**Kick-off: closed-loop three-phase stepper motor, 20 N·m**

Builders of machine-tool slides, indexing tables and packaging machines want a stepper that reports its position, so that a lost step is noticed. They couple the motor to a feed screw or table and won't accept play. We sell through dealers, who swap motors on site without instruments, so nothing may need setting after it leaves us.

**Output**
- 20 N·m holding torque and a 1.2° full step.
- Speeds up to 1,000 rpm; torque may fall with speed.
- On the shaft: 220 N sideways at 20 mm from the mounting face, and 60 N along it.

**What it connects to**
- Machine: 110 mm square flange, spigot 85 mm (0/−0.03) by 3.5 mm, four M8 bolts on circles of 129 to 132 mm, with their heads behind the flange.
- Coupling: shaft 19 mm h6, 38 mm long from the mounting face, key 6 × 6 × 25 mm, 21.5 mm over shaft and key.
- Our 220 V drive: it chops a 310 V rail to 6.8 A a lead. It supplies 5 V to the feedback and counts two differential channels of 1,000 lines a turn.

**Limits**
- At most 240 mm behind the mounting face, and 13 kg, so that one person can fit it.
- Both cables leave on one side; machine frames stand close to the others.
- Continuous holding at full current in a 40 °C room, with class B insulation (130 °C).
- Creepage to IEC 60664-1 for the 310 V rail, and exposed metal bonded to earth.
- Oil splashes the shaft end. Elsewhere expect dust and drips, but no wash-down.

**Business**
- 5,000 a year.
- Factory cost of €180 at most, tooling spread over three years.

Horizontal axes only, so no brake is wanted. Processes and suppliers are open.

**Design reasoning**

## Twenty newton-metres without a gearbox

A smaller motor with a gearbox would reach the torque, but it brings play and a second product's cost. The rotor therefore drives the shaft directly.

Three phases make six full steps for each rotor tooth. A step of 1.2° is 300 steps a turn, so the rotor has 50 teeth. I choose a hybrid: each axially magnetised ring sits between two toothed cores, offset by half a tooth.

With a rotor of about Ø68 mm and six cores of 21 mm, the torque asks for 20 / (2π × 0.0341² × 0.126) = 22 kPa of shear in the air gap, which is normal for a hybrid. That makes three magnet stacks. Two would give 13 N·m at the same shear. A fourth adds 46 mm and about 2.6 kg of iron (74 cm² × 4.6 cm × 7.65 g/cm³), which breaks both the 240 mm and the 13 kg limits. My estimate for three is 21.4 N·m at 6.8 A, to be tested.

## The stator is its own housing

A tube round the stator would look tidy and keep the iron clean. But beside the poles the slots reach 47.8 mm from the axis, and the flange ends at 55 mm. A 4 mm tube would leave 3.2 mm of yoke behind a pole, when half the flux of an 8 mm pole needs 4 mm. So the sheets run out to the full square, are welded in eight grooves and painted. This also saves a part, which the cost aim welcomes.

The corners are cut back to walls 35.5 mm from the axis. On the 129 mm circle an M8 mounting bolt then has 10.1 mm from its centre to the wall, enough for its 13 mm head.

Two aluminium caps close the ends, 23 mm in front and 21 mm behind a 146 mm stack. Four M6 × 180 screws pull them together, metal to metal.

## Keeping a 0.12 mm air gap open

The magnets pull an off-centre rotor further off, by an estimated 13.5 kN for each millimetre. This governs the fits more than any outside load does.

The tie screws can't centre the caps: a 5.35 mm shank in a 6.6 mm hole can shift 0.6 mm, five times the gap. Each cap instead has a turned ring that enters the honed stator bore. At the loosest fit it can shift 0.03 mm, a quarter of the gap, before runout and bearing play.

The shaft is 25.96 mm thick under the cores. Over 164 mm between bearings its stiffness is 48EI/L³ = 47 kN/mm, keyway neglected, well above the pull. At 20 mm it would be 16 kN/mm, too close. Its stainless steel 303 is practically non-magnetic; a plain steel shaft would short-circuit the magnets from core to core.

## Side load, end load and torque

The 220 N acts 34 mm ahead of the front bearing's middle. That bearing carries 220 × 198 / 164 = 266 N and the rear one 46 N. The magnets add about 200 N to each if the rotor sits 0.03 mm off centre. A 6204 is rated at over 12 kN, so the 20 mm shaft sets its size, not the load.

The front bearing stands against a web in the cap. A wave washer behind the rear one pushes the rotor forward with 150 N, so a 60 N push doesn't move it. A harder push flattens the washer after 0.3 mm.

In the keyed shaft end, a 15.5 mm circle fits beside the keyway. Counting only that, 20 N·m gives 16T/πd³ = 27 MPa. Trebled for the keyway's corners, that stays under the 110 MPa at which 303 yields in shear.

## Winding for a 310 V rail

Twelve coils of 41 turns form three phases of four coils in series, joined in delta. Each coil carries 6.8/√3 = 3.9 A. At 0.34 Ω a coil, the loss is 12 × 0.34 × 3.9² = 62 W with the copper at 20 °C. At 104 °C its resistance is a third higher, which makes 82 W.

At 1,000 rpm the current alternates at 50 × 1,000 / 60 = 833 Hz. A phase of about 21 mH would then need 430 V for full current. The rail gives 310 V at the peak, or 220 V effective, so torque must fall; I expect about half.

Polyester liners and wedges stand 3 mm out of the stack. With the moulded winding frames they give about 3.2 mm of creepage as drawn, which the standard asks for at this voltage.

## Feedback that a dealer never has to set

The drive counts two 5 V channels, so a resolver would need a converter. An optical fork with a 1,000-line disc speaks the drive's language and gives 4,000 counts a turn. The fork gives each channel on one wire, but the drive counts differential pairs, so a line driver on the same board makes a pair of each.

The disc must run near the middle of a 1.8 mm fork. Lengths of stack, caps and shaft all vary, so a fixed shoulder won't place it. We press the disc's hub on to a gauged height above the board's seat instead, with 1 mm of free shaft ahead of it. The disc rests 0.08 mm ahead of the middle and stands 0.23 mm behind it when the washer is flat.

## Two cables on the top

The power cable lies under a low moulded hood, which holds its rubber bush against pull and push. A terminal box would be easier to replace but bulkier and dearer. The cores pass a notch in the rear cap that opens toward the stack, so the cap slides on past finished wiring. The encoder cable leaves through an M12 gland on the same side. The earth core has its own screw in the stack, and a spring pin carries earth to each cap.

## What 5,000 a year pays for

A motor holds 292 stator and 252 rotor sheets, 2.7 million a year. Laser cutting each one can't meet €180, so both are stamped in progressive dies from 0.5 mm electrical steel. Stator bore and rotor teeth get 0.1 mm a side for honing and grinding.

Caps and encoder cover are die-cast A380, with draft and about 0.6 mm of stock on the caps' turned faces. Hood, winding frames and encoder base are moulded. Shaft, spacer and disc hub are turned. Bearings, seal, key, gland and read head are catalogue parts.

## Building it, and opening it again

The stator is welded, honed, wound, wired and varnished first. The rotor is glued, ground and washed, and only then magnetised, so it doesn't collect chips. It enters the stator between two mandrels, which keep it off the teeth. Rear cap, tie screws, seal, key, hood and encoder follow.

The encoder can be reached by four screws. The rotor can't come out without the mandrels, so that repair is ours.

## Check against the brief

- **Holding torque:** to be tested. The estimate leaves only 7%, and magnets lose about 0.1% of their flux a kelvin, so the test must be hot. If it falls short, the cores must grow; 25 mm and 1.5 kg are free.
- **Step, 1.2°:** met, 300 a turn.
- **1,000 rpm:** to be tested, at reduced torque.
- **Shaft loads:** shaft and bearings meet them by calculation; the side load bends the rotor by about 0.003 mm, before the magnets add to it. That the air gap stays open at the loosest fits is to be tested.
- **Flange, shaft and key:** met: 110 mm square, spigot 85 (0/−0.03) × 3.5 mm, 9 mm slots for circles of 129 to 132 mm, shaft 19 (0/−0.012) × 38 mm, 21.5 mm over the 25 mm key.
- **Drive and feedback:** 1,000 lines and two differential channels are met. With the usual 100 Ω across each pair, the line driver takes about 2 × 3 V / 100 Ω = 60 mA, and the read head 20 mA. Whether the drive's 5 V supply gives these 80 mA is to be tested. There is no index. An off-centre disc may add about ±0.1°, just over one count.
- **Length:** met, 215 of 240 mm.
- **Mass:** met, 11.5 of 13 kg.
- **Cables on one side:** met.
- **Heat:** to be tested, at 6.8 A until the warm copper's 82 W has settled. I estimate 104 °C in the winding before iron loss. Protection from overheating is missed: there is no thermal switch, and the drive can't feel a winding that overheats at normal current. Before release the coil ends must get one that opens the contactor ahead of the drive before they reach 130 °C. Its two wires need cores of their own, for which the power cable and its outlet must grow. The switch's place among the coil ends, the cable's diameter and the size of bush, hood and notch are to be worked out.
- **Creepage:** missed at the slots if the stack is half a sheet too long: 3 + 0.25 − 0.25 = 3.0 mm at worst, with all the excess at one end, against 3.2 mm. Liners, wedges and winding frames must grow by 0.5 mm at each end; the rest of the winding is to be measured.
- **Earth:** stack and caps are bonded. The encoder cover relies on its screws and the shaft on its bearings, to be tested. The cover's paint lies under the screw heads, so one of them has a toothed washer that bites through it.
- **Oil and dust:** to be tested. The shaft has a lip seal and the hood a gasket, but the encoder cover has no O-ring. The seal's main lip faces the bearing and must be turned toward the oil. If drips pass the cover, it needs that ring.
- **No setting on site:** met.
- **Cost:** not costed. Parts, labour and tooling over 15,000 motors must be added up against €180 before release. The bare stack, stamped sheets, die-cast caps and catalogue bearings serve it.

The model doesn't yet have the thermal switch, the larger power cable and outlet, the longer slot insulation or the turned seal.

One more weakness stays open: the power lead belongs to the wound stator, so a cable torn inside the hood means a factory repair. We must ask the dealers whether that will do; if not, the hood needs a connector.

design.py (build123d, millimetres) builds the pieces and their assembly, and ends with product, the parts list, where each made piece names the folder of its shop programs. Its other words: bodies: what moves as one, the first standing still; joins: how the copies of a body hold; joints: a tree, each at 0 in the pose drawn; flexible: thin and springy; cables: drawn only; order: each copy with the way it comes from, and how far; show: about six seconds of the product at work; stands: false if it is held, hung or bolted down; mounted: what a wall, door or bench holds; in_place: wound, tied or threaded where it sits; yearly: how many are made in a year; spec: the ratings, loads, sizes and flows of such a product; drives: what moves each axis; tools: tool points with their payload; tolerances: datums, sizes and fits that matter, by piece. Part 1 of 2:

FILE: design.py
"""Closed-loop three-phase hybrid stepper motor, 110 mm frame, 190 mm long: 20 N m, 1.2 degree step, 1000-line encoder.

Motor coordinates: z along the shaft, 0 at the mounting face, positive toward the shaft's tip; y up, toward the cable outlets.
"""

from math import cos, radians, sin, sqrt, tan

from build123d import *


# Frame
FRAME = 110
FRONT_L, STACK_L, REAR_L = 23, 146, 21
RELIEF, RELIEF_R, LOBE_R, FRONT_LOBE_R = 35.5, 9, 5, 3  # the corners are relieved for the mounting bolts
TIE_R, TIE_ANGLE, TIE_D, TIE_L, TIE_HOLE = 55, 60, 6, 180, 6.6
TIE_CBORE, TIE_SEAT = 10.5, 7.5
TIE_HEAD, TIE_HEAD_H, TIE_KEY, TIE_SOCKET = 10, 6, 5, 3.3  # the head of ISO 4762 M6
TIE_WIRE, TIE_THREAD = 5.35, 25
STACK_FRONT = -FRONT_L
STACK_REAR = STACK_FRONT - STACK_L
BACK = STACK_REAR - REAR_L

# Die casting
STOCK = 0.6  # on turned faces
DRAFT_OUT, DRAFT_IN, DRAFT_PIN = 1, 3, 2

# Mounting face: 110 stepper flange, spigot 85 h7, slots for M8 bolts
FLANGE_T, FLANGE_R = 10, 7
SPIGOT_D, SPIGOT_H = 85, 3.5
BOLT_SLOT, BOLT_CIRCLES = 9, (129, 132)
BOLT_R = sum(BOLT_CIRCLES) / 4
BOLT_SEAT, FLANGE_RIM, FLANGE_CORE = 15, 2.5, 4
RIBS, RIB_W = 6, 4
POCKET_IN, POCKET_LEDGE, POCKET_OUT = 27.5, 35.5, 38
LEDGE_Z, POCKET_Z = -1, -8.5

# Inside of the caps
BEARING_BORE, BEARING_D, BEARING_W, BEARING_RING = 20, 47, 14, 28.6  # 6204-2RS C3; the seats are 47 H7
SEAL_W, SEAL_Z = 7, -4  # ISO 6194 shaft seal 20 x 47 x 7
WEB_D, FRONT_BEARING_Z = 40, -7
ROOM_AT, ROOM_DIAGONAL = 49.8, 51  # the winding room's walls at the tie screws and at the reliefs
FRONT_FLOOR, GROOVE_R, GROOVE_Z = -12, 38.7, -4.5
HUB_R, HUB_END = 26.8, 1.5
RING_L, RING_IN, RING_PLAY = 2.4, 31.5, 0.03  # the ring that centres a cap in the stator's bore
BAY_AT, BAY_TO = 50.3, 32.5
REAR_WALL, PILOT_D = 4, 30
WAVE_T, END_FLOAT = 0.5, 0.3  # a push on the shaft flattens the wave washer before rotor or code disc can touch
SHIM_ID, SHIM_T = 37, 1.2  # DIN 988; picked from 0.5 to 2, for the 0.5 either way by which stack, caps, shaft shoulders and bearings stray
WAVE_H = WAVE_T + END_FLOAT
BOSS_R, BOSS_D, BOSS_Z, BOSS_TAP = 33.5, 7, -10.5, 6.5
PIN_AT, PIN_D, PIN_L = (51, -20.5), 3, 10  # a spring pin ISO 8752 clocks each cap on the stack and bonds it to earth
LEAD = 0.5  # lead-in chamfers

# Stator
SHEET = 0.5  # over its insulating coat; the stack is made up to its length within half a sheet
BORE, AIR_GAP = 68.3, 0.12
POLES, POLE_W = 12, 8
POLE_TEETH = ((4, 6.9), (3, 7.2))  # teeth and their pitch in degrees, on alternate poles
TOOTH_TIP, TOOTH_ROOT, STATOR_TOOTH_H = 1.5, 2.1, 1.6
SHOE_AT, SHOE_W, SHOE_LIP, YOKE_AT = 37.4, 14.8, 1, 47.8
SLOT_CORNER, SLOT_BACK_R = 0.8, 22
WELD_AT, WELD_W, WELD_DEPTH = 16, 3, 0.7
EARTH_R, EARTH_ANGLE, EARTH_HOLE = 53.6, 211.5, 3.4  # for a thread-cutting M4 screw, outside the winding frame's rim
SLOT_PITCH = 360 / POLES

# Insulation and winding, for 310 V: 3.2 mm of creepage from wire to iron (IEC 60664-1)
LINER_T, LINER_PLAY, LINER_LIP = 0.25, 0.05, 0.8  # varnish fills the play; the lips reach past the shoes' tips
OVERHANG = 3  # liners and wedges stand so far out of each end of the stack
WEDGE_T, WEDGE_EDGE, WEDGE_R, FIN_PLAY = 0.5, 5, 2, 0.3
FRAME_H, FRAME_WALL, FRAME_PLAY, FRAME_LEAD = 9.6, 1.2, 0.2, 0.4
ARM_H, ARM_EDGE, ARM_WALL = 4, 1, 2
WIRE_OVER = 1.03  # 0.95 mm wire over its enamel
TURNS = (4, 4, 4, 5, 5, 5, 5, 5, 4)  # row by row from the shoe; they leave a lane of 3 mm for the winding needle
FILM_T, FILM_ID, FILM_OD, FILM_HOLE, FILM_HOLE_R = 0.25, 72, 98, 4, 42.5
INSULATION = LINER_PLAY + LINER_T
LINER_L = STACK_L + 2 * OVERHANG

# Rotor
ROTOR_D = BORE - 2 * AIR_GAP
ROTOR_TEETH, ROTOR_TOOTH_H, ROTOR_TOOTH_ROOT = 50, 1.9, 2.3
STACKS, CORE_L, MAGNET_L, MAGNET_D = 3, 21, 4, 62
CORE_BORE, GLUE_GAP = 26, 0.04
TAB_W, TAB_AT = 5, 11.3
SHOULDER_D, SHOULDER_L = 29, 6  # the shaft's collar, between the front bearing and the first core
UNDERCUT_W, UNDERCUT_DEPTH = 1.1, 0.3
SPACER_L, SPACER_D, SPACER_PRESS = 4, 44, 0.05
PACK_ROOM = 2  # between spacer and rear bearing, so that the cores' length doesn't move the bearing
SEAT_FRONT = FRONT_BEARING_Z - BEARING_W
ROTOR_FRONT = SEAT_FRONT - SHOULDER_L
ROTOR_REAR = ROTOR_FRONT - STACKS * (2 * CORE_L + MAGNET_L)
REAR_BEARING_Z = ROTOR_REAR - SPACER_L - PACK_ROOM
WASHER_Z = REAR_BEARING_Z - BEARING_W
SHIM_Z = WASHER_Z - WAVE_H - SHIM_T

# Shaft end 19 h6 with a parallel key DIN 6885 6 x 6 x 25, centre hole DIN 332 A 2.5
SHAFT_D, SHAFT_L, SHAFT_CHAMFER = 19, 38, 1
KEY_W, KEY_L, OVER_KEY = 6, 25, 21.5
KEY_FLOOR = OVER_KEY - SHAFT_D / 2 - KEY_W
FRONT_CENTRE = (2.5, 5.3, 6)  # drill, mouth, depth
REAR_CENTRE = (1.6, 3.35, 4)
KEYWAY_W = KEY_W - 0.03  # P9
JOURNAL_D = BEARING_BORE + 0.01  # k5
TRACK_D, TRACK_END = BEARING_BORE - 0.05, FRONT_BEARING_Z + 1  # the seal runs on h11, over which the bearing slides without scoring it
NECK_D, STUB_D, STUB_PRESS, STUB_L = 12, 8, 0.033, 8  # the disc hub is pressed on, H7/u6
HUB_ROOM = 1  # ahead of the hub, so that it can be pressed to the depth that sets the disc in the fork

# Encoder
BASE_D, BASE_H = 90, 4
COVER_D, COVER_L, COVER_EDGE = 85, 21, 1.5
PAD_W, PAD_AT, PAD_R = 37, 43, 2
BASE_T, BASE_PILOT, BASE_HOLE, POST_H, POST_D = 2.5, 2.5, 25, 3, 7.5
PEG_AT, PEG_D, PEG_L, PEG_HOLE = (0, 41), 3.2, 2, 3.3  # clocks the base on the rear cap
COVER_WALL, COVER_SPIGOT, PAD_INSIDE = 2.5, 83, 36.5
COVER_SCREWS, COLUMN_D, WELL_D, COVER_SEAT = (60, 120, 240, 300), 10.5, 6.2, 3
RIM_GAP = 0.1  # the cover's spigot bears on the base's floor all round, so its shoulder stays this clear of the rim
BOARD_PILOT, BOARD_SEAT, NECK_HOLE = 16.4, 19, 13.4  # the base's hub, which centres the board
BOARD_D, BOARD_W, BOARD_T, BOARD_SLOT, BOARD_HOLE = 75, 44, 1.6, BOARD_PILOT + 0.1, 3.2
HEAD_W, HEAD_L, HEAD_H, HEAD_AT, HEAD_GAP, HEAD_THROAT = 11, 11, 9, 8.7, 1.8, 5.5
HEAD_PEG_X, HEAD_PEG_AT, HEAD_PEG_HOLE = 3.8, 3.5, 2  # two pegs set the read head on the disc's track
SOCKET_AT, SOCKET_WAYS, SOCKET_PITCH, SOCKET_H, PLUG_H = 22.5, 6, 2, 6, 8  # JST PH
DISC_D, DISC_T, DISC_PLAY, DISC_HUB, HUB_FLANGE, HUB_FLANGE_T = 25.4, 0.05, 0.04, 14, 16, 1.5  # the hub swells into the disc's play as it is pressed on
GLAND_D, GLAND_H, GLAND_THREAD = 12, 22, 8
M3_CLEAR = 3.4
COVER_LOCK_T = 0.4  # a toothed washer under the first cover screw bites through the paint and earths the cover
COVER_Z = BACK - BASE_H
BOARD_Z = BACK - BASE_T - POST_H
DISC_Z = BOARD_Z - BOARD_T - HEAD_H / 2 + 0.1  # just ahead of the fork's middle, as a push on the shaft moves it back
HUB_Z = DISC_Z + HUB_FLANGE_T
NECK_END = HUB_Z + HUB_ROOM
SHAFT_END = HUB_Z - STUB_L

# Power outlet. The hood's own z stands on the rear cap's top, its y runs rearward from the stack's end.
HOOD_W, HOOD_TOP_W, HOOD_H, HOOD_FOOT = 36, 20, 14, 2.5
HOOD_FRONT, HOOD_TOP_REAR, HOOD_REAR = -3, 15.5, 20.5
HOOD_SCREW_X, HOOD_SCREW_Y, HOOD_RECESS, HOOD_SEAT = 13.5, (3.5, 13.5), 6.4, 3.5
HOOD_WALL, HOOD_ROOM_W, HOOD_RIB, FOOT_W = 2, 16.6, 1.8, 5.4
GASKET_T, GASKET_H = 1.5, 1.2  # free, and squeezed until the hood's feet stand on the cap
POWER_D, ENCODER_CABLE_D = 7.5, 5
CABLE_H, ARCH_R, BUSH_SQUEEZE = 6.3, 4.9, 0.3
COLLAR_AT, COLLAR_L = HOOD_FRONT + HOOD_WALL, 5  # the pocket for the bush's collar, between the hood's front wall and its rib
RIB_END = COLLAR_AT + COLLAR_L + HOOD_RIB
OUTLET_D, OUTLET_AT, GROMMET_LIP, GROMMET_HOLE = 8, 12.5, 1, 5.4  # a notch in the rear cap, open toward the stack

# Bands of the fits: lower and upper deviation from the basic size
RING_BAND, RING_TRUE, SEAT_H7 = (-0.01, 0.01), 0.025, (0, 0.025)  # they keep the air gap open against the magnets' pull
JOURNAL_K5, STUB_U6 = (0.002, 0.011), (0.028, 0.037)
SPIGOT_BAND, SHAFT_BAND = (-0.03, 0), (-0.012, 0)

# Labels: length along the shaft, height, and where the middle lies
LABEL_T, LABEL_R = 0.1, 1.5
DATA_LABEL, WARNING_LABEL = (31, 50, -71.5), (16, 26, -32)


def polar(r, angle):
    return r * cos(radians(angle)), r * sin(radians(angle))


def turned(point, angle):
    """A point (x, y, ...) turned about the axis."""
    c, s = polar(1, angle)
    return point[0] * c - point[1] * s, point[0] * s + point[1] * c, *point[2:]


def lean(depth, angle):
    return depth * tan(radians(angle))


def outline(corners, plane=Plane.XY):
    """A face from corners (x, y) or (x, y, radius)."""
    with BuildSketch(plane) as sketch:
        Polygon(*[c[:2] for c in corners], align=None)
        for radius in sorted({c[2] for c in corners if len(c) > 2}):
            spots = [Vector(c[:2]) for c in corners if c[2:] == (radius,)]
            fillet([v for v in sketch.vertices() if any((Vector(v) - s).length < 1e-6 for s in spots)], radius)
    face = sketch.sketch.face()
    return face if face.normal_at().dot(plane.z_dir) > 0 else -face


def section(corners):
    """Half a section (r, z), to revolve about z."""
    return outline(corners, Plane.XZ)


def disc(diameter, z=0.0, at=(0, 0)):
    return Face(Wire.make_circle(diameter / 2, Plane((*at, z))))


def die_core(sketch, depth, draft, radius):
    """Steel of a die: the sketch drawn so deep along z, with draft and a rounded end."""
    with BuildPart() as steel:
        extrude(sketch, amount=depth, taper=draft)
        fillet(steel.faces().filter_by(Plane.XY).group_by(Axis.Z)[-1 if depth > 0 else 0].edges(), radius)
    return steel.part


def body_corners(lobe_r, grooves=False):
    """The square frame with its four corners relieved, and the stack's weld grooves."""
    a, side = FRAME / 2, []
    for y in (-WELD_AT, WELD_AT) if grooves else ():
        side += [(a, y - WELD_W / 2), (a - WELD_DEPTH, y - WELD_W / 2 + WELD_DEPTH), (a - WELD_DEPTH, y + WELD_W / 2 - WELD_DEPTH), (a, y + WELD_W / 2)]
    side += [(a, RELIEF, lobe_r), (RELIEF, RELIEF, RELIEF_R), (RELIEF, a, lobe_r)]
    return [turned(c, 90 * k) for k in range(4) for c in side]


TIES = [polar(TIE_R, TIE_ANGLE + 90 * k) for k in range(4)]
STACK_MIDDLE = STACK_FRONT - STACK_L / 2
BOSSES = [polar(BOSS_R, 360 / RIBS * k) for k in range(RIBS)]
EARTH = polar(EARTH_R, EARTH_ANGLE)
RING_R = (BORE - RING_PLAY) / 2
SEAT_R = BEARING_D / 2 + 0.01
HOOD_PLANE = Plane((0, FRAME / 2 - lean(STOCK, DRAFT_OUT), 0), x_dir=(1, 0, 0), z_dir=(0, cos(radians(DRAFT_OUT)), -sin(radians(DRAFT_OUT))))
HOOD_SCREWS = [(side * HOOD_SCREW_X, y) for y in HOOD_SCREW_Y for side in (-1, 1)]


def winding_room(z):
    """The mouth of a cap: room for the coil ends, widened into each lobe that has no tie screw."""
    c, s = polar(1, TIE_ANGLE)
    across = ROOM_DIAGONAL * sqrt(2)
    bend = (ROOM_AT - across * c) / (s - c)
    quarter = [(BAY_AT, (BAY_AT * s - ROOM_AT) / c, 8), (BAY_AT, BAY_TO, 4.5), (across - BAY_TO, BAY_TO, 2), (across - bend, bend, 8)]
    return outline([turned(corner, 90 * k) for k in range(4) for corner in quarter], Plane.XY.offset(z))


def bolt_slots():
    """The cores of the four mounting slots, 9 wide at the flange's back."""
    with BuildPart() as cores:
        with BuildSketch(Plane.XY.offset(STOCK)):
            with PolarLocations(BOLT_R, 4, 45):
                SlotCenterToCenter((BOLT_CIRCLES[1] - BOLT_CIRCLES[0]) / 2, BOLT_SLOT + 2 * lean(FLANGE_T + STOCK, DRAFT_PIN))
        extrude(amount=-FLANGE_T - STOCK, taper=DRAFT_PIN)
    return cores.part


def front_cores():
    """What the die's cover half forms in the front cap: pockets, the seal's bore, the tie screws' counterbores."""
    top = SPIGOT_H + STOCK
    with BuildPart() as cores:
        with BuildSketch(Plane.XY.offset(top), mode=Mode.PRIVATE) as pockets:
            Circle(POCKET_OUT)
            Circle(POCKET_IN, mode=Mode.SUBTRACT)
            for k in range(RIBS // 2):
                Rectangle(FRAME, RIB_W, rotation=360 / RIBS * k, mode=Mode.SUBTRACT)
            fillet(pockets.vertices(), 1.2)
        add(die_core(pockets.sketch, POCKET_Z - top, DRAFT_PIN, 0.6))
        foot = POCKET_LEDGE - lean(LEDGE_Z - POCKET_Z, DRAFT_IN)
        ledge = [(POCKET_OUT, LEDGE_Z), (POCKET_LEDGE, LEDGE_Z, 0.6), (foot, POCKET_Z + 0.6), (foot - 0.8, POCKET_Z - 0.2), (POCKET_OUT, POCKET_Z - 0.2)]
        revolve(section(ledge), mode=Mode.SUBTRACT)
        r, floor = SEAT_R - STOCK + 0.2, SEAL_Z + STOCK
        revolve(section([(0, top), (r, top), (r - lean(top - floor, DRAFT_IN), floor, 1), (WEB_D / 2 - STOCK, floor),
                         (WEB_D / 2 - STOCK - 0.25, FRONT_BEARING_Z - STOCK), (0, FRONT_BEARING_Z - STOCK)]))
        for at in TIES:
            extrude(disc(TIE_CBORE - STOCK, STOCK, at), amount=-TIE_SEAT, taper=DRAFT_PIN)
    return cores.part


def cast_front_cap():
    """The front cap as it leaves the die, parted at the mounting face."""
    end, top = -FRONT_L - STOCK, SPIGOT_H + STOCK
    tip, hub = -FRONT_L - RING_L, -FRONT_L + HUB_END
    with BuildPart() as cap:
        with BuildSketch(Plane.XY.offset(STOCK)):
            RectangleRounded(FRAME, FRAME, FLANGE_R)
        extrude(amount=-FLANGE_T - STOCK, taper=DRAFT_OUT)
        with BuildSketch(Plane.XY.offset(-FLANGE_T)) as coring:  # the flange's back is cored round the bolt seats
            RectangleRounded(FRAME - 2 * FLANGE_RIM, FRAME - 2 * FLANGE_RIM, FLANGE_R - 1)
            with PolarLocations(BOLT_R, 4, 45):
                Circle(BOLT_SEAT / 2, mode=Mode.SUBTRACT)
            fillet([v for v in coring.vertices() if max(abs(v.X), abs(v.Y)) > FRAME / 2 - FLANGE_RIM - 0.01], 0.8)
        extrude(amount=FLANGE_CORE, taper=DRAFT_IN, mode=Mode.SUBTRACT)
        extrude(outline(body_corners(FRONT_LOBE_R), Plane.XY.offset(STOCK)), amount=end - STOCK, taper=DRAFT_OUT)
        extrude(disc(SPIGOT_D + 2 * STOCK, STOCK), amount=SPIGOT_H, taper=DRAFT_IN)

        # Room for the coil ends, with a boss behind each counterbore
        add(die_core(winding_room(end), GROOVE_Z - end, DRAFT_PIN, 1), mode=Mode.SUBTRACT)
        with BuildSketch(Plane.XY.offset(GROOVE_Z)):
            with PolarLocations(TIE_R - 1.5, 4, TIE_ANGLE):
                Circle(TIE_CBORE / 2 + 1)
        extrude(amount=-TIE_SEAT + 1, taper=DRAFT_IN)

        # The back of the pockets, the centring ring and the bearing hub
        slope, r, floor = lean(FRONT_FLOOR - tip, DRAFT_PIN), SEAT_R - STOCK + 0.2, FRONT_BEARING_Z - STOCK
        revolve(section([(GROOVE_R + 2, GROOVE_Z), (GROOVE_R + 0.3, GROOVE_Z, 1), (GROOVE_R - 0.1, FRONT_FLOOR, 1), (RING_R + STOCK + slope, FRONT_FLOOR, 1), (RING_R + STOCK, tip - STOCK),
                         (RING_IN, tip - STOCK), (RING_IN - slope, FRONT_FLOOR, 1), (HUB_R + slope, FRONT_FLOOR, 1), (HUB_R, hub - STOCK), (0, hub - STOCK), (0, 0), (GROOVE_R + 2, 0)]))
        revolve(section([(0, hub - STOCK), (r, hub - STOCK), (r - lean(floor - hub, DRAFT_PIN), floor, 1), (0, floor)]), mode=Mode.SUBTRACT)
        for at in TIES:
            extrude(disc(TIE_HOLE - STOCK, end, at), amount=-TIE_SEAT - 2 - end, taper=DRAFT_PIN, mode=Mode.SUBTRACT)
        add(front_cores(), mode=Mode.SUBTRACT)
        add(bolt_slots(), mode=Mode.SUBTRACT)
    return cap.part


# Turned contours of the caps, (r, z)
RING_OFF, RING_UNDER = RING_R + 3, 0.2  # the ring's shoulder stays clear of the teeth
FRONT_SPIGOT = [(SPIGOT_D / 2 - LEAD, SPIGOT_H), (SPIGOT_D / 2 - 0.005, SPIGOT_H - LEAD), (SPIGOT_D / 2 - 0.005, 0)]
FRONT_SEAL_BORE = [(SEAT_R + LEAD, SPIGOT_H), (SEAT_R, SPIGOT_H - LEAD), (SEAT_R, SEAL_Z), (WEB_D / 2, SEAL_Z)]
FRONT_RING = [(RING_R - LEAD, -FRONT_L - RING_L), (RING_R, -FRONT_L - RING_L + LEAD), (RING_R, RING_UNDER - FRONT_L), (RING_OFF, RING_UNDER - FRONT_L), (RING_OFF + LEAD, -FRONT_L)]
FRONT_SEAT = [(SEAT_R + LEAD, -FRONT_L + HUB_END), (SEAT_R, -FRONT_L + HUB_END + LEAD), (SEAT_R, FRONT_BEARING_Z), (WEB_D / 2, FRONT_BEARING_Z), (WEB_D / 2, SEAL_Z)]
REAR_RING = [(RING_R - LEAD, RING_L), (RING_R, RING_L - LEAD), (RING_R, -RING_UNDER), (RING_OFF, -RING_UNDER), (RING_OFF + LEAD, 0)]
REAR_FLOOR = SHIM_Z - STACK_REAR
REAR_SEAT = [(SEAT_R + LEAD, -HUB_END), (SEAT_R, -HUB_END - LEAD), (SEAT_R, REAR_FLOOR), (PILOT_D / 2, REAR_FLOOR), (PILOT_D / 2, -REAR_L)]
FACED_HUB = HUB_R + 1


def make_front_cap():
    tip, hub, out = -FRONT_L - RING_L, -FRONT_L + HUB_END, FRAME
    with BuildPart() as cap:
        add(cast_front_cap())
        revolve(section([*FRONT_SPIGOT, (out, 0), (out, 9), (0, 9), (0, SEAL_Z), *FRONT_SEAL_BORE[::-1]]), mode=Mode.SUBTRACT)
        revolve(section([*FRONT_RING, (out, -FRONT_L), (out, tip - 5), (0, tip - 5), (0, SEAL_Z), *FRONT_SEAT[::-1], (FACED_HUB, hub), (FACED_HUB, tip)]), mode=Mode.SUBTRACT)
        with Locations(*TIES):
            CounterBoreHole(TIE_HOLE / 2, TIE_CBORE / 2, TIE_SEAT)
        extrude(disc(PIN_D, -FRONT_L, PIN_AT), amount=PIN_L / 2, mode=Mode.SUBTRACT)
    return cap.part


def outlet_face(grow=0.0, z=0.0):
    """The notch for the power cable's cores, in the hood's coordinates."""
    r = OUTLET_D / 2 + grow
    mouth = r + lean(OUTLET_AT, DRAFT_PIN)
    return outline([(-mouth, -STOCK), (mouth, -STOCK), (r, OUTLET_AT + r, r - 0.2), (-r, OUTLET_AT + r, r - 0.2)], Plane.XY.offset(z))


def outlet_core():
    """Forms the notch, so that the cap slides on past the cores."""
    with BuildPart() as core:
        extrude(HOOD_PLANE * outlet_face(), amount=-8)
    return core.part


def cast_rear_cap():
    """The rear cap as it leaves the die, parted at the face that meets the stack (z = 0). Its inside is"""
    end, floor = -REAR_L - STOCK, REAR_WALL - REAR_L
    slope, r = lean(RING_L - floor, DRAFT_PIN), SEAT_R - STOCK + 0.2
    with BuildPart() as cap:
        extrude(outline(body_corners(LOBE_R), Plane.XY.offset(STOCK)), amount=end - STOCK, taper=DRAFT_OUT)
        add(die_core(winding_room(STOCK), floor - STOCK, DRAFT_PIN, 1), mode=Mode.SUBTRACT)

        # Centring ring and bearing hub, tied by six bosses that take the encoder's screws
        revolve(section([(RING_R + 4, floor), (RING_R + STOCK + slope, floor, 1), (RING_R + STOCK, RING_L + STOCK), (RING_IN, RING_L + STOCK), (RING_IN - slope, floor, 1),
                         (HUB_R + slope, floor, 1), (HUB_R, STOCK - HUB_END), (0, STOCK - HUB_END), (0, end), (RING_R + 4, end)]))
        with BuildSketch(Plane.XY.offset(floor)):
            with PolarLocations(BOSS_R, RIBS):
                Circle(BOSS_D / 2)
                Rectangle(BOSS_R - HUB_R + 1, 3, align=(Align.MAX, Align.CENTER))
        extrude(amount=BOSS_Z - floor, taper=DRAFT_IN)
        add(outlet_core(), mode=Mode.SUBTRACT)
        revolve(section([(0, STOCK - HUB_END), (r, STOCK - HUB_END), (r - lean(-HUB_END - REAR_FLOOR, DRAFT_PIN), REAR_FLOOR + STOCK, 1),
                         (PILOT_D / 2 - STOCK, REAR_FLOOR + STOCK), (PILOT_D / 2 - STOCK - 0.25, end), (0, end)]), mode=Mode.SUBTRACT)
        for at in TIES:
            extrude(disc(TIE_D - 1.3, STOCK, at), amount=floor - STOCK, taper=1.5, mode=Mode.SUBTRACT)
    return cap.part


def make_rear_cap():
    out = FRAME
    with BuildPart() as cap:
        add(cast_rear_cap())
        revolve(section([*REAR_RING, (out, 0), (out, 9), (0, 9), (0, -REAR_L), *REAR_SEAT[::-1], (FACED_HUB, -HUB_END), (FACED_HUB, RING_L)]), mode=Mode.SUBTRACT)
        revolve(section([(0, -REAR_L), (out, -REAR_L), (out, -REAR_L - 5), (0, -REAR_L - 5)]), mode=Mode.SUBTRACT)
        with Locations(*TIES):
            Hole(TIE_D / 2)
        extrude(disc(PIN_D, 0, PIN_AT), amount=-PIN_L / 2, mode=Mode.SUBTRACT)
        for at in BOSSES:
            extrude(disc(3, -REAR_L, at), amount=BOSS_TAP, mode=Mode.SUBTRACT)
            extrude(disc(2.5, -REAR_L, at), amount=BOSS_TAP + 1.5, mode=Mode.SUBTRACT)
        extrude(disc(PEG_HOLE, -REAR_L, PEG_AT), amount=PEG_L + 0.3, mode=Mode.SUBTRACT)
        for at in HOOD_SCREWS:
            extrude(HOOD_PLANE * disc(3, 1, at), amount=-11, mode=Mode.SUBTRACT)
    return cap.part


TIE_CROWN = [(TIE_WIRE / 2, -0.3), (TIE_WIRE / 2 + 0.3, 0), (TIE_HEAD / 2, 0), (TIE_HEAD / 2, TIE_HEAD_H - LEAD), (TIE_HEAD / 2 - LEAD, TIE_HEAD_H), (0, TIE_HEAD_H)]


def make_tie_screw():
    """Longer than any stock M6 screw, so it is headed for the series; its shank stays at the wire's size."""
    with BuildPart() as tie:
        revolve(section([(0, -TIE_L), (TIE_D / 2, -TIE_L), (TIE_D / 2, TIE_THREAD - TIE_L), (TIE_WIRE / 2, TIE_THREAD - TIE_L), *TIE_CROWN]))
        with BuildSketch(Plane.XY.offset(TIE_HEAD_H)):
            RegularPolygon(TIE_KEY / 2, 6, major_radius=False)
        extrude(amount=-TIE_SOCKET, mode=Mode.SUBTRACT)
    return tie.part


def slot_corners(inset=0.0, tip=SHOE_W / 2):
    """The wall of the slot between the poles at 0 and 30 degrees, from shoe tip to shoe tip, set in by so much."""
    near, far, side, r = SHOE_AT + inset, YOKE_AT - inset, POLE_W / 2 + inset, round(SLOT_CORNER - inset, 2)
    half = [(near, tip), (near, side, r), (far, side, r)]
    return [*half, (far, lean(far, SLOT_PITCH / 2), round(SLOT_BACK_R - inset, 2)), *[turned((c[0], -c[1], *c[2:]), SLOT_PITCH) for c in half[::-1]]]


def pole_face(pole, radius):
    """The toothed face of one pole, from shoe tip to shoe tip, with its teeth ending at that radius."""
    count, pitch = POLE_TEETH[pole % 2]
    root = BORE / 2 + STATOR_TOOTH_H
    tooth = [(root, -TOOTH_ROOT / 2), (radius, -TOOTH_TIP / 2), (radius, TOOTH_TIP / 2), (root, TOOTH_ROOT / 2)]
    teeth = [turned(c, (k - (count - 1) / 2) * pitch) for k in range(count) for c in tooth]
    if count == 4:
        teeth = teeth[1:-1]
    return [turned(c, SLOT_PITCH * pole) for c in [(SHOE_AT - SHOE_LIP, -SHOE_W / 2), *teeth, (SHOE_AT - SHOE_LIP, SHOE_W / 2)]]


HONING = 0.1  # stock a side on the teeth of stator and rotor


def make_stator_lamination():
    """Electrical steel M400-50A, insulated on both faces. Twelve poles with 42 teeth"""
    window = [c for k in range(POLES) for c in [*pole_face(k, BORE / 2 - HONING), *[turned(s, SLOT_PITCH * k) for s in slot_corners()]]]
    with BuildPart() as sheet:
        extrude(outline(body_corners(LOBE_R, grooves=True)), amount=SHEET)
        extrude(outline(window), amount=SHEET, mode=Mode.SUBTRACT)
        Hole(BORE / 2)
        with Locations(*TIES):
            Hole(TIE_HOLE / 2)
        with Locations(PIN_AT):
            Hole(PIN_D / 2)
        with Locations(EARTH):
            Hole(EARTH_HOLE / 2)
    return sheet.part


LINER_TIP = SHOE_W / 2 + LINER_LIP


def make_slot_liner():
    """Polyester film, creased to spring out against the slot's wall; about its middle"""
    with BuildPart() as liner:
        extrude(outline([*slot_corners(LINER_PLAY, LINER_TIP), *slot_corners(INSULATION, LINER_TIP)[::-1]]), amount=LINER_L / 2, both=True)
    return liner.part


COIL_IN, COIL_OUT, COIL_SIDE = SHOE_AT + INSULATION + WEDGE_T, YOKE_AT - INSULATION, POLE_W / 2 + INSULATION


def make_slot_wedge():
    """A T profile: its foot closes the slot's mouth over the liner's lips, and its fin parts the two phases in the slot. About its middle"""
    foot, half = SHOE_AT + INSULATION, SLOT_PITCH / 2
    back = COIL_OUT / cos(radians(half)) - (SLOT_BACK_R - INSULATION) * (1 / cos(radians(half)) - 1)
    root = lean(COIL_IN, half) - WEDGE_T / 2 / cos(radians(half))
    side = [(foot, WEDGE_EDGE), (COIL_IN, WEDGE_EDGE), (COIL_IN, root), turned((back - FIN_PLAY, -WEDGE_T / 2), half)]
    with BuildPart() as wedge:
        extrude(outline([*side, *[turned((x, -y), SLOT_PITCH) for x, y in side[::-1]], (foot, lean(foot, half), WEDGE_R)]), amount=LINER_L / 2, both=True)
    return wedge.part


def slot_backs(outset):
    """The outline through the backs of all slots, set out by so much."""
    at = YOKE_AT + outset
    return outline([turned((at, lean(at, SLOT_PITCH / 2), SLOT_BACK_R + outset), SLOT_PITCH * k) for k in range(POLES)])


def arm_cores():
    """Hollow the winding frame's arms from the stack's side."""
    with BuildPart() as cores:
        with BuildSketch():
            with PolarLocations((SHOE_AT + YOKE_AT) / 2, POLES):
                RectangleRounded(YOKE_AT - SHOE_AT - ARM_WALL, POLE_W - 2 * FRAME_PLAY - 2 * ARM_WALL, 0.8)
        extrude(amount=ARM_H - ARM_WALL, taper=1)
    return cores.part


def make_winding_frame():
    """Lies on the stack's end (z = 0), round the liners' ends, and carries the wire over them"""
    side, flange = POLE_W / 2 - FRAME_PLAY, SHOE_AT - FRAME_PLAY
    with BuildPart() as frame:
        extrude(slot_backs(FRAME_PLAY + FRAME_WALL), amount=FRAME_H, taper=0.6)
        extrude(slot_backs(FRAME_PLAY), amount=FRAME_H, taper=-0.6, mode=Mode.SUBTRACT)

        # An arm over each pole, and a flange over the whole of its shoe
        arm = [(-side, 0), (side, 0), (side, ARM_H, ARM_EDGE), (-side, ARM_H, ARM_EDGE)]
        arm = extrude(outline(arm, Plane.YZ.offset(flange - 0.5)), amount=YOKE_AT - flange + 1.2, mode=Mode.PRIVATE)
        with PolarLocations(0, POLES):
            add(arm)
        with BuildSketch():
            with PolarLocations(flange - FRAME_WALL / 2, POLES):
                Rectangle(FRAME_WALL, SHOE_W)
        extrude(amount=FRAME_H, taper=0.6)
        add(arm_cores(), mode=Mode.SUBTRACT)

        # A lead-in for each liner
        mouth = [outline(slot_corners(inset, LINER_TIP), Plane.XY.offset(z)) for inset, z in ((-FRAME_PLAY - FRAME_LEAD, 0), (0, 2 * FRAME_LEAD))]
        mouth = loft(mouth, ruled=True, mode=Mode.PRIVATE)
        with PolarLocations(0, POLES):
            add(mouth, mode=Mode.SUBTRACT)
    return frame.part


def make_coil():
    """41 turns of 0.95 mm enamelled wire, which lie on the liner from end to end; drawn row by row about the middle of the stack"""
    row, half = (COIL_OUT - COIL_IN) / len(TURNS), STACK_L / 2 + ARM_H
    with BuildPart() as coil:
        with BuildSketch(Plane.YZ, mode=Mode.PRIVATE) as pole:
            RectangleRounded(2 * COIL_SIDE, 2 * half, ARM_EDGE)
        for k, turns in enumerate(TURNS):
            build = turns * WIRE_OVER
            with BuildPart() as layer:
                with BuildSketch(Plane.YZ.offset(COIL_IN + k * row)):
                    RectangleRounded(2 * (COIL_SIDE + build), 2 * (half + build), ARM_EDGE + build)
                extrude(amount=row)
                chamfer([e for f in layer.faces().filter_by(Axis.X) for e in f.edges()], 0.3)
        extrude(pole.sketch, amount=YOKE_AT, mode=Mode.SUBTRACT)
        with BuildSketch(Plane.YZ.offset(COIL_OUT)):
            RectangleRounded(2 * COIL_SIDE + 0.7, 2 * half + 0.7, ARM_EDGE + 0.35)
        extrude(amount=-0.35, mode=Mode.SUBTRACT)
    return coil.part


FILM_HOLES = [polar(FILM_HOLE_R, SLOT_PITCH * (k + 0.5)) for k in range(POLES)]


def make_insulating_ring():
    """Covers the coil ends; the wires come up through its holes"""
    with BuildPart() as ring:
        with BuildSketch():
            Circle(FILM_OD / 2)
            Circle(FILM_ID / 2, mode=Mode.SUBTRACT)
            with Locations(*FILM_HOLES):
                Circle(FILM_HOLE / 2, mode=Mode.SUBTRACT)
        extrude(amount=FILM_T)
    return ring.part


def rotor_corners(radius):
    """Fifty teeth, a quarter pitch off the tab: a core that is turned over stands half a tooth on."""
    root, pitch = ROTOR_D / 2 - ROTOR_TOOTH_H, 360 / ROTOR_TEETH
    tooth = [(root, -ROTOR_TOOTH_ROOT / 2), (radius, -TOOTH_TIP / 2), (radius, TOOTH_TIP / 2), (root, ROTOR_TOOTH_ROOT / 2)]
    return [turned(c, 90 + pitch * (k + 0.25)) for k in range(ROTOR_TEETH) for c in tooth]


TAB_PLAY = 0.06


def make_rotor_lamination():
    """Electrical steel M400-50A with a bonding varnish, about its middle plane"""
    with BuildPart() as sheet:
        with BuildSketch():
            add(outline(rotor_corners(ROTOR_D / 2 + HONING)))
            Circle(ROTOR_D / 2, mode=Mode.INTERSECT)
            Circle(CORE_BORE / 2, mode=Mode.SUBTRACT)
            with Locations((0, TAB_AT)):
                Rectangle(TAB_W - TAB_PLAY, 3, align=(Align.CENTER, Align.MIN))
        extrude(amount=SHEET / 2, both=True)
    return sheet.part


CORE_SEAT = CORE_BORE - GLUE_GAP
SPACER_BORE = CORE_SEAT - SPACER_PRESS


def make_rotor_spacer():
    """Pressed on behind the last core (z = 0), it holds the pack against the shaft's collar"""
    r, rim = SPACER_BORE / 2, SPACER_D / 2
    with BuildPart() as spacer:
        revolve(section([(r + LEAD, 0), (rim, 0), (rim, SPACER_L - LEAD), (rim - LEAD, SPACER_L), (r, SPACER_L), (r, LEAD)]))
    return spacer.part


def steps(*rounds):
    """A shaft's contour (r, z) from its end inward: (diameter, from, to, chamfer) for each step."""
    return [c for d, a, b, edge in rounds for c in [(d / 2 - edge, a), (d / 2, a + edge * (1 if b > a else -1)), (d / 2, b)]]


SHAFT_FRONT = [(SHAFT_D - 0.006, SHAFT_L, SPIGOT_H, SHAFT_CHAMFER), (JOURNAL_D, SPIGOT_H, SEAT_FRONT, 0.3), (SHOULDER_D, SEAT_FRONT, ROTOR_FRONT, LEAD)]
SHAFT_REAR = [(STUB_D + STUB_PRESS, SHAFT_END, NECK_END, LEAD), (NECK_D, NECK_END, WASHER_Z - 1, LEAD), (JOURNAL_D, WASHER_Z - 1, REAR_BEARING_Z, LEAD), (CORE_SEAT, REAR_BEARING_Z, ROTOR_FRONT, 0.3)]
UNDERCUT_D = CORE_SEAT - 2 * UNDERCUT_DEPTH
TAB_FLOOR = TAB_AT - 0.15


def centre_hole(drill, mouth, depth, end, inward):
    return [(0, end + inward * depth), (drill / 2, end + inward * (depth - lean(drill / 2, 31))), (drill / 2, end + inward * lean((mouth - drill) / 2, 60)), (mouth / 2, end)]


def make_shaft():
    with BuildPart() as shaft:
        revolve(section([*centre_hole(*FRONT_CENTRE, SHAFT_L, -1), *steps(*SHAFT_FRONT), *steps(*SHAFT_REAR)[::-1], *centre_hole(*REAR_CENTRE, SHAFT_END, 1)[::-1]]))
        revolve(section([(TRACK_D / 2, SPIGOT_H), (TRACK_D / 2, TRACK_END), (BEARING_BORE, TRACK_END), (BEARING_BORE, SPIGOT_H)]), mode=Mode.SUBTRACT)
        revolve(section([(UNDERCUT_D / 2, ROTOR_FRONT), (UNDERCUT_D / 2, ROTOR_FRONT - UNDERCUT_W), (SHOULDER_D, ROTOR_FRONT - UNDERCUT_W), (SHOULDER_D, ROTOR_FRONT)]), mode=Mode.SUBTRACT)
        with BuildSketch(Plane.ZX.offset(KEY_FLOOR)):
            with Locations((SHAFT_L, 0)):
                SlotOverall(2 * KEY_L, KEYWAY_W)
        extrude(amount=KEY_W, mode=Mode.SUBTRACT)

        # Keyway for the cores' tabs
        with BuildSketch(Plane.ZX.offset(TAB_FLOOR)):
            SlotCenterPoint(((ROTOR_FRONT + REAR_BEARING_Z) / 2, 0), (ROTOR_FRONT, 0), TAB_W)
        extrude(amount=TAB_W, mode=Mode.SUBTRACT)
    return shaft.part


def make_encoder_base():
    """Its face z = 0 lies on the rear cap."""
    r, pilot, rim, top = BASE_D / 2, PILOT_D / 2 - 0.06, COVER_SPIGOT / 2 + 0.15, BASE_H - RIM_GAP
    seat, tip = BASE_T + POST_H, BASE_T + POST_H + BOARD_T - 0.1
    with BuildPart() as base:
        revolve(section([(BASE_HOLE / 2, 0), (BASE_HOLE / 2 + 0.1, -BASE_PILOT), (pilot - LEAD, -BASE_PILOT), (pilot, LEAD - BASE_PILOT), (pilot, 0), (r, 0), (r - 0.07, top), (rim + 0.05, top),
                         (rim, BASE_T), (BOARD_SEAT / 2 + 0.05, BASE_T), (BOARD_SEAT / 2, seat), (BOARD_PILOT / 2, seat), (BOARD_PILOT / 2, tip), (NECK_HOLE / 2 + 0.1, tip), (NECK_HOLE / 2, 0)]))
        extrude(disc(PEG_D, 0, PEG_AT), amount=-PEG_L, taper=1)
        for at in BOSSES[::3]:
            extrude(disc(POST_D, BASE_T, at), amount=POST_H, taper=1)
        for at in BOSSES:
            extrude(disc(M3_CLEAR, 0, at), amount=BASE_T + POST_H, taper=-0.6, mode=Mode.SUBTRACT)
    return base.part


COLUMNS = [polar(BOSS_R, a) for a in COVER_SCREWS]
COVER_LIP = BASE_H - BASE_T


def cover_room():
    """The core inside the encoder cover."""
    with BuildPart() as room:
        with BuildSketch(Plane.XY.offset(-COVER_LIP)) as mouth:
            Circle(COVER_D / 2 - COVER_WALL)
            with Locations((0, PAD_INSIDE)):
                Rectangle(PAD_W, PAD_W, align=(Align.CENTER, Align.MIN), mode=Mode.SUBTRACT)
            for angle in COVER_SCREWS:
                with Locations(polar(BOSS_R + COLUMN_D / 2, angle)):
                    SlotCenterToCenter(COLUMN_D, COLUMN_D, rotation=angle, mode=Mode.SUBTRACT)
            fillet([v for v in mouth.vertices() if Vector(v).length > BOSS_R + 2 and abs(v.Y) > 1], 1.5)
        extrude(amount=COVER_LIP + COVER_L - COVER_WALL, taper=DRAFT_PIN)
        fillet(room.faces().sort_by(Axis.Z)[-1].edges(), 0.6)
    return room.part


def cast_encoder_cover():
    """Parted at its shoulder (z = 0), which meets the base's rim."""
    with BuildPart() as cover:
        with BuildSketch():
            Circle(COVER_D / 2)
            with Locations((0, PAD_AT + STOCK + 0.2)):
                RectangleRounded(PAD_W, PAD_W, PAD_R + 1, align=(Align.CENTER, Align.MAX))
        extrude(amount=COVER_L, taper=DRAFT_OUT)
        fillet(cover.faces().sort_by(Axis.Z)[-1].edges(), COVER_EDGE)
        extrude(disc(COVER_SPIGOT), amount=-COVER_LIP, taper=DRAFT_IN)
        add(cover_room(), mode=Mode.SUBTRACT)
        for at in COLUMNS:
            extrude(disc(WELL_D, COVER_SEAT, at), amount=COVER_L - COVER_SEAT, taper=-1.5, mode=Mode.SUBTRACT)
            extrude(disc(M3_CLEAR, -COVER_LIP, at), amount=COVER_LIP + COVER_SEAT, taper=-DRAFT_IN, mode=Mode.SUBTRACT)
    return cover.part


def make_encoder_cover():
    pad = Plane((0, PAD_AT, COVER_L / 2), x_dir=(1, 0, 0), z_dir=(0, 1, 0))
    with BuildPart() as cover:
        add(cast_encoder_cover())
        extrude(pad * disc(FRAME), amount=2, mode=Mode.SUBTRACT)
        with Locations(pad):
            Hole(GLAND_D / 2, GLAND_THREAD)  # M12 x 1.5 for the gland
    return cover.part


def make_disc_hub():
    """z = 0 faces the shaft's neck; z runs rearward"""
    with BuildPart() as hub:
        revolve(section([(STUB_D / 2 + 0.3, 0), (HUB_FLANGE / 2, 0), (HUB_FLANGE / 2, HUB_FLANGE_T), (DISC_HUB / 2, HUB_FLANGE_T), (DISC_HUB / 2, STUB_L - LEAD),
                         (DISC_HUB / 2 - LEAD, STUB_L), (STUB_D / 2, STUB_L), (STUB_D / 2, 0.3)]))
    return hub.part


def board_face():
    with BuildSketch() as board:
        Circle(BOARD_D / 2)
        Rectangle(BOARD_D, BOARD_W, mode=Mode.INTERSECT)
        with Locations((0, BOARD_W / 2)):
            SlotCenterToCenter(BOARD_W, BOARD_SLOT, rotation=90, mode=Mode.SUBTRACT)
    return board.sketch


HEAD_PEGS = [(side * HEAD_PEG_X, -HEAD_AT - HEAD_PEG_AT) for side in (-1, 1)]


def make_encoder_board():
    """Slides in from below up to the base's hub, so that the read head passes over the disc's rim"""
    with BuildPart() as board:
        extrude(board_face(), amount=BOARD_T)
        with Locations(*BOSSES[::3]):
            Hole(BOARD_HOLE / 2)
        with Locations(*HEAD_PEGS):
            Hole(HEAD_PEG_HOLE / 2)
    return board.part


def arch(r, foot, y):
    """A round-topped opening about the power cable, across the hood at y."""
    return outline([(-r - 0.15, foot), (r + 0.15, foot), (r, CABLE_H + r, r - 0.1), (-r, CABLE_H + r, r - 0.1)], Plane.XZ.offset(-y))


def hood_room():
    """The core under the hood: the pocket for the bush's collar, room for the cores behind the rib, and the arch that squeezes the bush in wall and rib."""
    side, high = HOOD_ROOM_W / 2, HOOD_H - HOOD_WALL
    with BuildPart() as room:
        for front, rear, top_rear in ((COLLAR_AT, COLLAR_AT + COLLAR_L, COLLAR_AT + COLLAR_L - 0.15), (RIB_END, HOOD_REAR - HOOD_WALL, HOOD_TOP_REAR - 1.2)):
            loft([outline([(-side, front), (side, front), (side, rear), (-side, rear)], Plane.XY.offset(GASKET_H)),
                  outline([(0.3 - side, front + 0.15), (side - 0.3, front + 0.15), (side - 0.3, top_rear), (0.3 - side, top_rear)], Plane.XY.offset(high))], ruled=True)
        fillet([e for e in room.edges() if e.center().Z > GASKET_H + 1], 0.6)
        extrude(arch(ARCH_R, GASKET_H, RIB_END + 1), amount=RIB_END + 1 - HOOD_FRONT)
    return room.part


def screw_bays(width, z):
    """A bay round each of the hood's screws, open to its side."""
    length = HOOD_W / 2
    with BuildSketch(Plane.XY.offset(z)) as bays:
        for x, y in HOOD_SCREWS:
            with Locations((x + (length - width) / 2 * (1 if x > 0 else -1), y)):
                SlotOverall(length, width)
    return bays.sketch


def make_power_hood():
    """Its rim lies on the gasket, and a foot under each screw stands on the cap (z = 0)."""
    a, b, nose = HOOD_W / 2, HOOD_TOP_W / 2, lean(HOOD_H, DRAFT_OUT)
    with BuildPart() as hood:
        extrude(outline([(-a, GASKET_H), (a, GASKET_H), (a - 0.05, HOOD_FOOT), (b, HOOD_H), (-b, HOOD_H), (0.05 - a, HOOD_FOOT)], Plane.XZ), amount=HOOD_W, both=True)
        extrude(screw_bays(FOOT_W, GASKET_H), amount=-GASKET_H)
        side = [(HOOD_FRONT, 0), (HOOD_REAR, 0), (HOOD_REAR, GASKET_H), (HOOD_REAR - 0.05, HOOD_FOOT), (HOOD_TOP_REAR, HOOD_H), (HOOD_FRONT + nose, HOOD_H), (HOOD_FRONT, GASKET_H)]
        extrude(outline(side, Plane.YZ), amount=a, both=True, mode=Mode.INTERSECT)
        fillet([e for e in hood.edges() if e.center().Z > HOOD_H - 0.1], 0.8)
        extrude(screw_bays(HOOD_RECESS, HOOD_SEAT), amount=HOOD_H, taper=-0.6, mode=Mode.SUBTRACT)
        add(hood_room(), mode=Mode.SUBTRACT)
        with Locations(*HOOD_SCREWS):
            Hole(M3_CLEAR / 2)
    return hood.part


def gasket_corners():
    """The gasket's rim, cut back round the hood's feet, and its window round the grommet."""
    a, r, w = HOOD_W / 2, FOOT_W / 2 + 0.3, OUTLET_D / 2 + GROMMET_LIP + 0.5
    bays = [c for y in HOOD_SCREW_Y for c in [(a, y - r), (HOOD_SCREW_X - r, y - r, r - 0.1), (HOOD_SCREW_X - r, y + r, r - 0.1), (a, y + r)]]
    side = [(a, HOOD_FRONT), *bays, (a, HOOD_REAR)]
    end = OUTLET_AT + OUTLET_D / 2 + GROMMET_LIP
    return [*side, *[(-c[0], *c[1:]) for c in side[::-1]]], [(-w, 0, 0.5), (w, 0, 0.5), (w, end, 4), (-w, end, 4)]


def make_hood_gasket():
    """Seals the hood on cap and stack, across their seam; drawn at its free thickness."""
    rim, window = gasket_corners()
    with BuildPart() as gasket:
        extrude(outline(rim), amount=GASKET_T)
        extrude(outline(window), amount=GASKET_T, mode=Mode.SUBTRACT)
    return gasket.part


def label(length, height):
    with BuildPart() as sticker:
        with BuildSketch():
            RectangleRounded(length, height, LABEL_R)
        extrude(amount=LABEL_T)
    return sticker.part


def make_data_label():
    return label(*DATA_LABEL[:2])


def make_warning_label():
    return label(*WARNING_LABEL[:2])


# Bought parts


def ring(inner, outer, length):
    with BuildPart() as part:
        with BuildSketch():
            Circle(outer / 2)
            Circle(inner / 2, mode=Mode.SUBTRACT)
        extrude(amount=length)
    return part.part


def bearing_rings():
    """Inner and outer ring; the outer one carries the seals and the row of balls, which runs in the inner one's groove."""
    bore, land, rim, w = BEARING_BORE / 2, BEARING_RING / 2, BEARING_D / 2, BEARING_W
    with BuildPart() as inner:
        revolve(section([(bore + 0.5, 0), (land, 0), (land, w / 2 - 3), (land - 1.5, w / 2 - 1.5), (land - 1.5, w / 2 + 1.5), (land, w / 2 + 3), (land, w), (bore + 0.5, w), (bore, w - 0.5), (bore, 0.5)]))
    side = [(land - 1.49, 1.5), (land + 0.01, 3), (land + 0.3, 3.2), (land + 0.3, w / 2 - 0.5), (rim - 3.5, w / 2 - 0.5), (rim - 3.5, w / 2), (rim - 0.5, w / 2), (rim, w / 2 - 0.5)]
    with BuildPart() as outer:
        revolve(section([*[(r, w / 2 + z) for r, z in side], *[(r, w / 2 - z) for r, z in side[::-1]]]))
    return inner.part, outer.part


def screw(d, length, head_d, head_h, key):
    """A socket cap screw."""
    with BuildPart() as part:
        crown = [(head_d / 2, head_h - d / 10), (head_d / 2 - d / 10, head_h)]
        revolve(section([(0, -length), (d * 0.4, -length), (d / 2, d / 10 - length), (d / 2, 0), (head_d / 2, 0), *crown, (0, head_h)]))
        with BuildSketch(Plane.XY.offset(head_h)):
            RegularPolygon(key / 2, 6, major_radius=False)
        extrude(amount=-head_h * 0.55, mode=Mode.SUBTRACT)
    return part.part


def make_spring_pin():
    """Drawn a little larger than its holes, against which it springs."""
    r = PIN_D / 2 + 0.02
    with BuildPart() as pin:
        revolve(section([(r - 0.6, 0), (r - 0.2, 0), (r, 0.6), (r, PIN_L - 0.6), (r - 0.2, PIN_L), (r - 0.6, PIN_L)]))
        Box(PIN_D, 0.2, PIN_L, align=(Align.MIN, Align.CENTER, Align.MIN), mode=Mode.SUBTRACT)
    return pin.part


def make_key():
    with BuildPart() as key:
        with BuildSketch():
            SlotOverall(2 * KEY_L, KEY_W)
            Rectangle(KEY_L, KEY_W, align=(Align.MAX, Align.CENTER), mode=Mode.INTERSECT)
        extrude(amount=KEY_W)
        chamfer(key.faces().sort_by(Axis.Z)[-1].edges(), 0.3)
    return key.part

def make_shaft_seal():
    """Rubber-cased lip seal with a ribbed face; its case is drawn 0.1 into the seat and its lip 0.2 into the shaft."""
    r, lip = SEAT_R + 0.1, TRACK_D / 2
    with BuildPart() as seal:
        revolve(section([(r - 0.5, 0), (r, 0.8), (r, SEAL_W - 0.3), (r - 0.3, SEAL_W), (r - 3, SEAL_W), (r - 3.5, SEAL_W - 2.2), (lip + 5, SEAL_W - 2.2), (lip + 4.5, SEAL_W - 1),
                         (lip + 3.2, SEAL_W - 1), (lip + 2.8, SEAL_W - 2), (lip + 2, SEAL_W - 2), (lip + 0.8, SEAL_W - 0.4), (lip + 0.05, SEAL_W - 0.8), (lip + 1, SEAL_W - 3),
                         (lip - 0.2, 1.6), (lip + 0.6, 0.6), (lip + 2.4, 0.6), (lip + 2.4, 3), (r - 2.2, 3), (r - 2.2, 0)]))
        with BuildSketch(Plane.XY.offset(SEAL_W - 2.2)):
            with PolarLocations((lip + r + 1.5) / 2, 12, 15):
                Rectangle(r - lip - 7.2, 1)
        extrude(amount=0.6)
    return seal.part


WAVE_ID, WAVE_OD, WAVES, WAVE_PRESS = 40, 46.5, 4, 0.2


def make_wave_washer():
    """Its crests are drawn 0.2 into the bearing's outer ring"""
    rise = WAVE_H + WAVE_PRESS - WAVE_T
    rims = [Edge.make_spline([Vector(*polar(d / 2, a), rise * (1 - cos(radians(WAVES * a))) / 2) for a in range(0, 360, 15)], periodic=True) for d in (WAVE_ID, WAVE_OD)]
    with BuildPart() as washer:
        add(Solid.extrude(Face.make_surface_from_curves(*rims), (0, 0, WAVE_T)))
    return washer.part


def make_read_head():
    """Optical fork, standing on the board; its throat opens toward +y."""
    with BuildPart() as head:
        Box(HEAD_W, HEAD_L, HEAD_H, align=(Align.CENTER, Align.MAX, Align.MIN))
        chamfer(head.faces().sort_by(Axis.Z)[-1].edges(), 0.6)
        with Locations((0, 0, HEAD_H / 2)):
            Box(HEAD_W, 2 * HEAD_THROAT, HEAD_GAP, mode=Mode.SUBTRACT)
        for side in (-1, 1):
            extrude(disc(HEAD_PEG_HOLE - 0.05, 0, (side * HEAD_PEG_X, -HEAD_PEG_AT)), amount=0.2 - BOARD_T)
    return head.part


PLUG_L, PLUG_W, PLUG_FLOOR, PLUG_GRIP = SOCKET_PITCH * SOCKET_WAYS + 0.8, 3.4, 1.5, 0.04


def plug_face(z, grip=0.0):
    with BuildSketch(Plane.XY.offset(z)) as face:
        Rectangle(PLUG_W + grip, PLUG_L + grip)
        with Locations((PLUG_W / 2, 0)):
            Rectangle(1.1, PLUG_L / 2)
    return face.sketch


def make_encoder_socket():
    with BuildPart() as socket:
        Box(PLUG_W + 1.1, PLUG_L + 1.1, SOCKET_H, align=(Align.CENTER, Align.CENTER, Align.MIN))
        extrude(plug_face(PLUG_FLOOR), amount=SOCKET_H, mode=Mode.SUBTRACT)
    return socket.part


def make_encoder_plug():
    with BuildPart() as plug:
        extrude(plug_face(PLUG_FLOOR, PLUG_GRIP), amount=PLUG_H - PLUG_FLOOR)
        with Locations((0, 0, PLUG_H)), GridLocations(0, SOCKET_PITCH, 1, SOCKET_WAYS):
            Box(1.4, 1.4, 2, mode=Mode.SUBTRACT)
    return plug.part


DRIVER_W, DRIVER_L, DRIVER_H, DRIVER_SPAN = 3.9, 9.9, 1.75, 6  # SO-16


def make_line_driver():
    """Sends each of the read head's channels to the drive as a differential pair."""
    with BuildPart() as driver:
        Box(DRIVER_W, DRIVER_L, DRIVER_H, align=(Align.CENTER, Align.CENTER, Align.MIN))
        with GridLocations(0, 1.27, 1, 8):
            Box(DRIVER_SPAN, 0.4, 0.2, align=(Align.CENTER, Align.CENTER, Align.MIN))
    return driver.part


def make_gland():
    with BuildPart() as gland:
        revolve(section([(2.6, -GLAND_THREAD), (GLAND_D / 2, -GLAND_THREAD), (GLAND_D / 2, 5.5), (7.4, 5.5), (7.4, GLAND_H - 1, 4), (3.2, GLAND_H - 1), (3.2, GLAND_H), (2.6, GLAND_H)]))
        for z, high in ((0, 3.5), (5.5, 10)):
            with BuildSketch(Plane.XY.offset(z)):
                RegularPolygon(7.5, 6, major_radius=False)
                Circle(2.6, mode=Mode.SUBTRACT)
            extrude(amount=high)
    return gland.part


JACKET_END = RIB_END + 0.2


def make_cable_bush():
    """Comes moulded on the cable, over a band that is crimped on the jacket. The hood squeezes both its necks, and its collar takes a pull on the front wall and a push on the rib."""
    half, top = HOOD_ROOM_W / 2 - 0.3, HOOD_H - HOOD_WALL - 0.1
    with BuildPart() as bush:
        extrude(arch(ARCH_R + BUSH_SQUEEZE, GASKET_H, JACKET_END), amount=JACKET_END - HOOD_FRONT)
        extrude(outline([(-half, GASKET_H), (half, GASKET_H), (half, top, 1), (-half, top, 1)], Plane.XZ.offset(-COLLAR_AT)), amount=-COLLAR_L)
        with Locations(Plane((0, JACKET_END, CABLE_H), z_dir=(0, 1, 0))):
            Hole(POWER_D / 2)
    return bush.part


def make_grommet():
    """Slit on one side to go round the cores, it fills the cap's notch; its lip lies on the cap, under the bush."""
    with BuildPart() as grommet:
        extrude(outlet_face(0.1), amount=-4.5)
        extrude(outlet_face(GROMMET_LIP), amount=GASKET_H + 0.1)
        split(bisect_by=Plane.XZ.offset(-0.1), keep=Keep.BOTTOM)
        with Locations((0, OUTLET_AT, GASKET_H + 0.1)):
            CounterSinkHole(GROMMET_HOLE / 2, OUTLET_D / 2, counter_sink_angle=50)
    return grommet.part


LUG_T, LUG_AT, LUG_H, LUG_BARREL, LUG_ANGLE, LOCK_T, EARTH_L = 0.8, 6.3, 7.5, 3.6, 106, 0.5, 8


def make_earth_lug():
    """Its barrel stands upright, shut in between the winding frame's rim and the cap's wall."""
    with BuildPart() as lug:
        with BuildSketch():
            Circle(4)
            Rectangle(LUG_AT, 3.4, align=(Align.MIN, Align.CENTER))
            Circle(2.15, mode=Mode.SUBTRACT)
        extrude(amount=LUG_T)
        extrude(disc(LUG_BARREL, 0, (LUG_AT, 0)), amount=LUG_H)
    return lug.part


def make_toothed_washer(hole=4.3, size=8, thick=LOCK_T):
    with BuildPart() as washer:
        with BuildSketch():
            Circle(size / 2)
            Circle(hole / 2, mode=Mode.SUBTRACT)
            with PolarLocations(size / 2, 8):
                Rectangle(size / 4, size / 10, mode=Mode.SUBTRACT)
        extrude(amount=thick)
    return washer.part


SPLICE_L, SPLICE_W, SPLICE_H = 11, 4.6, 3.6


def make_delta_joint():
    """A crimped splice in its glass sleeve, lying along y."""
    with BuildPart() as splice:
        with BuildSketch(Plane.XZ):
            RectangleRounded(SPLICE_W, SPLICE_H, 1.4, align=(Align.CENTER, Align.MIN))
        extrude(amount=SPLICE_L / 2, both=True)
    return splice.part


DSUB_H, DSUB_W, DSUB_L, DSUB_SCREWS = 15, 33, 50, 25
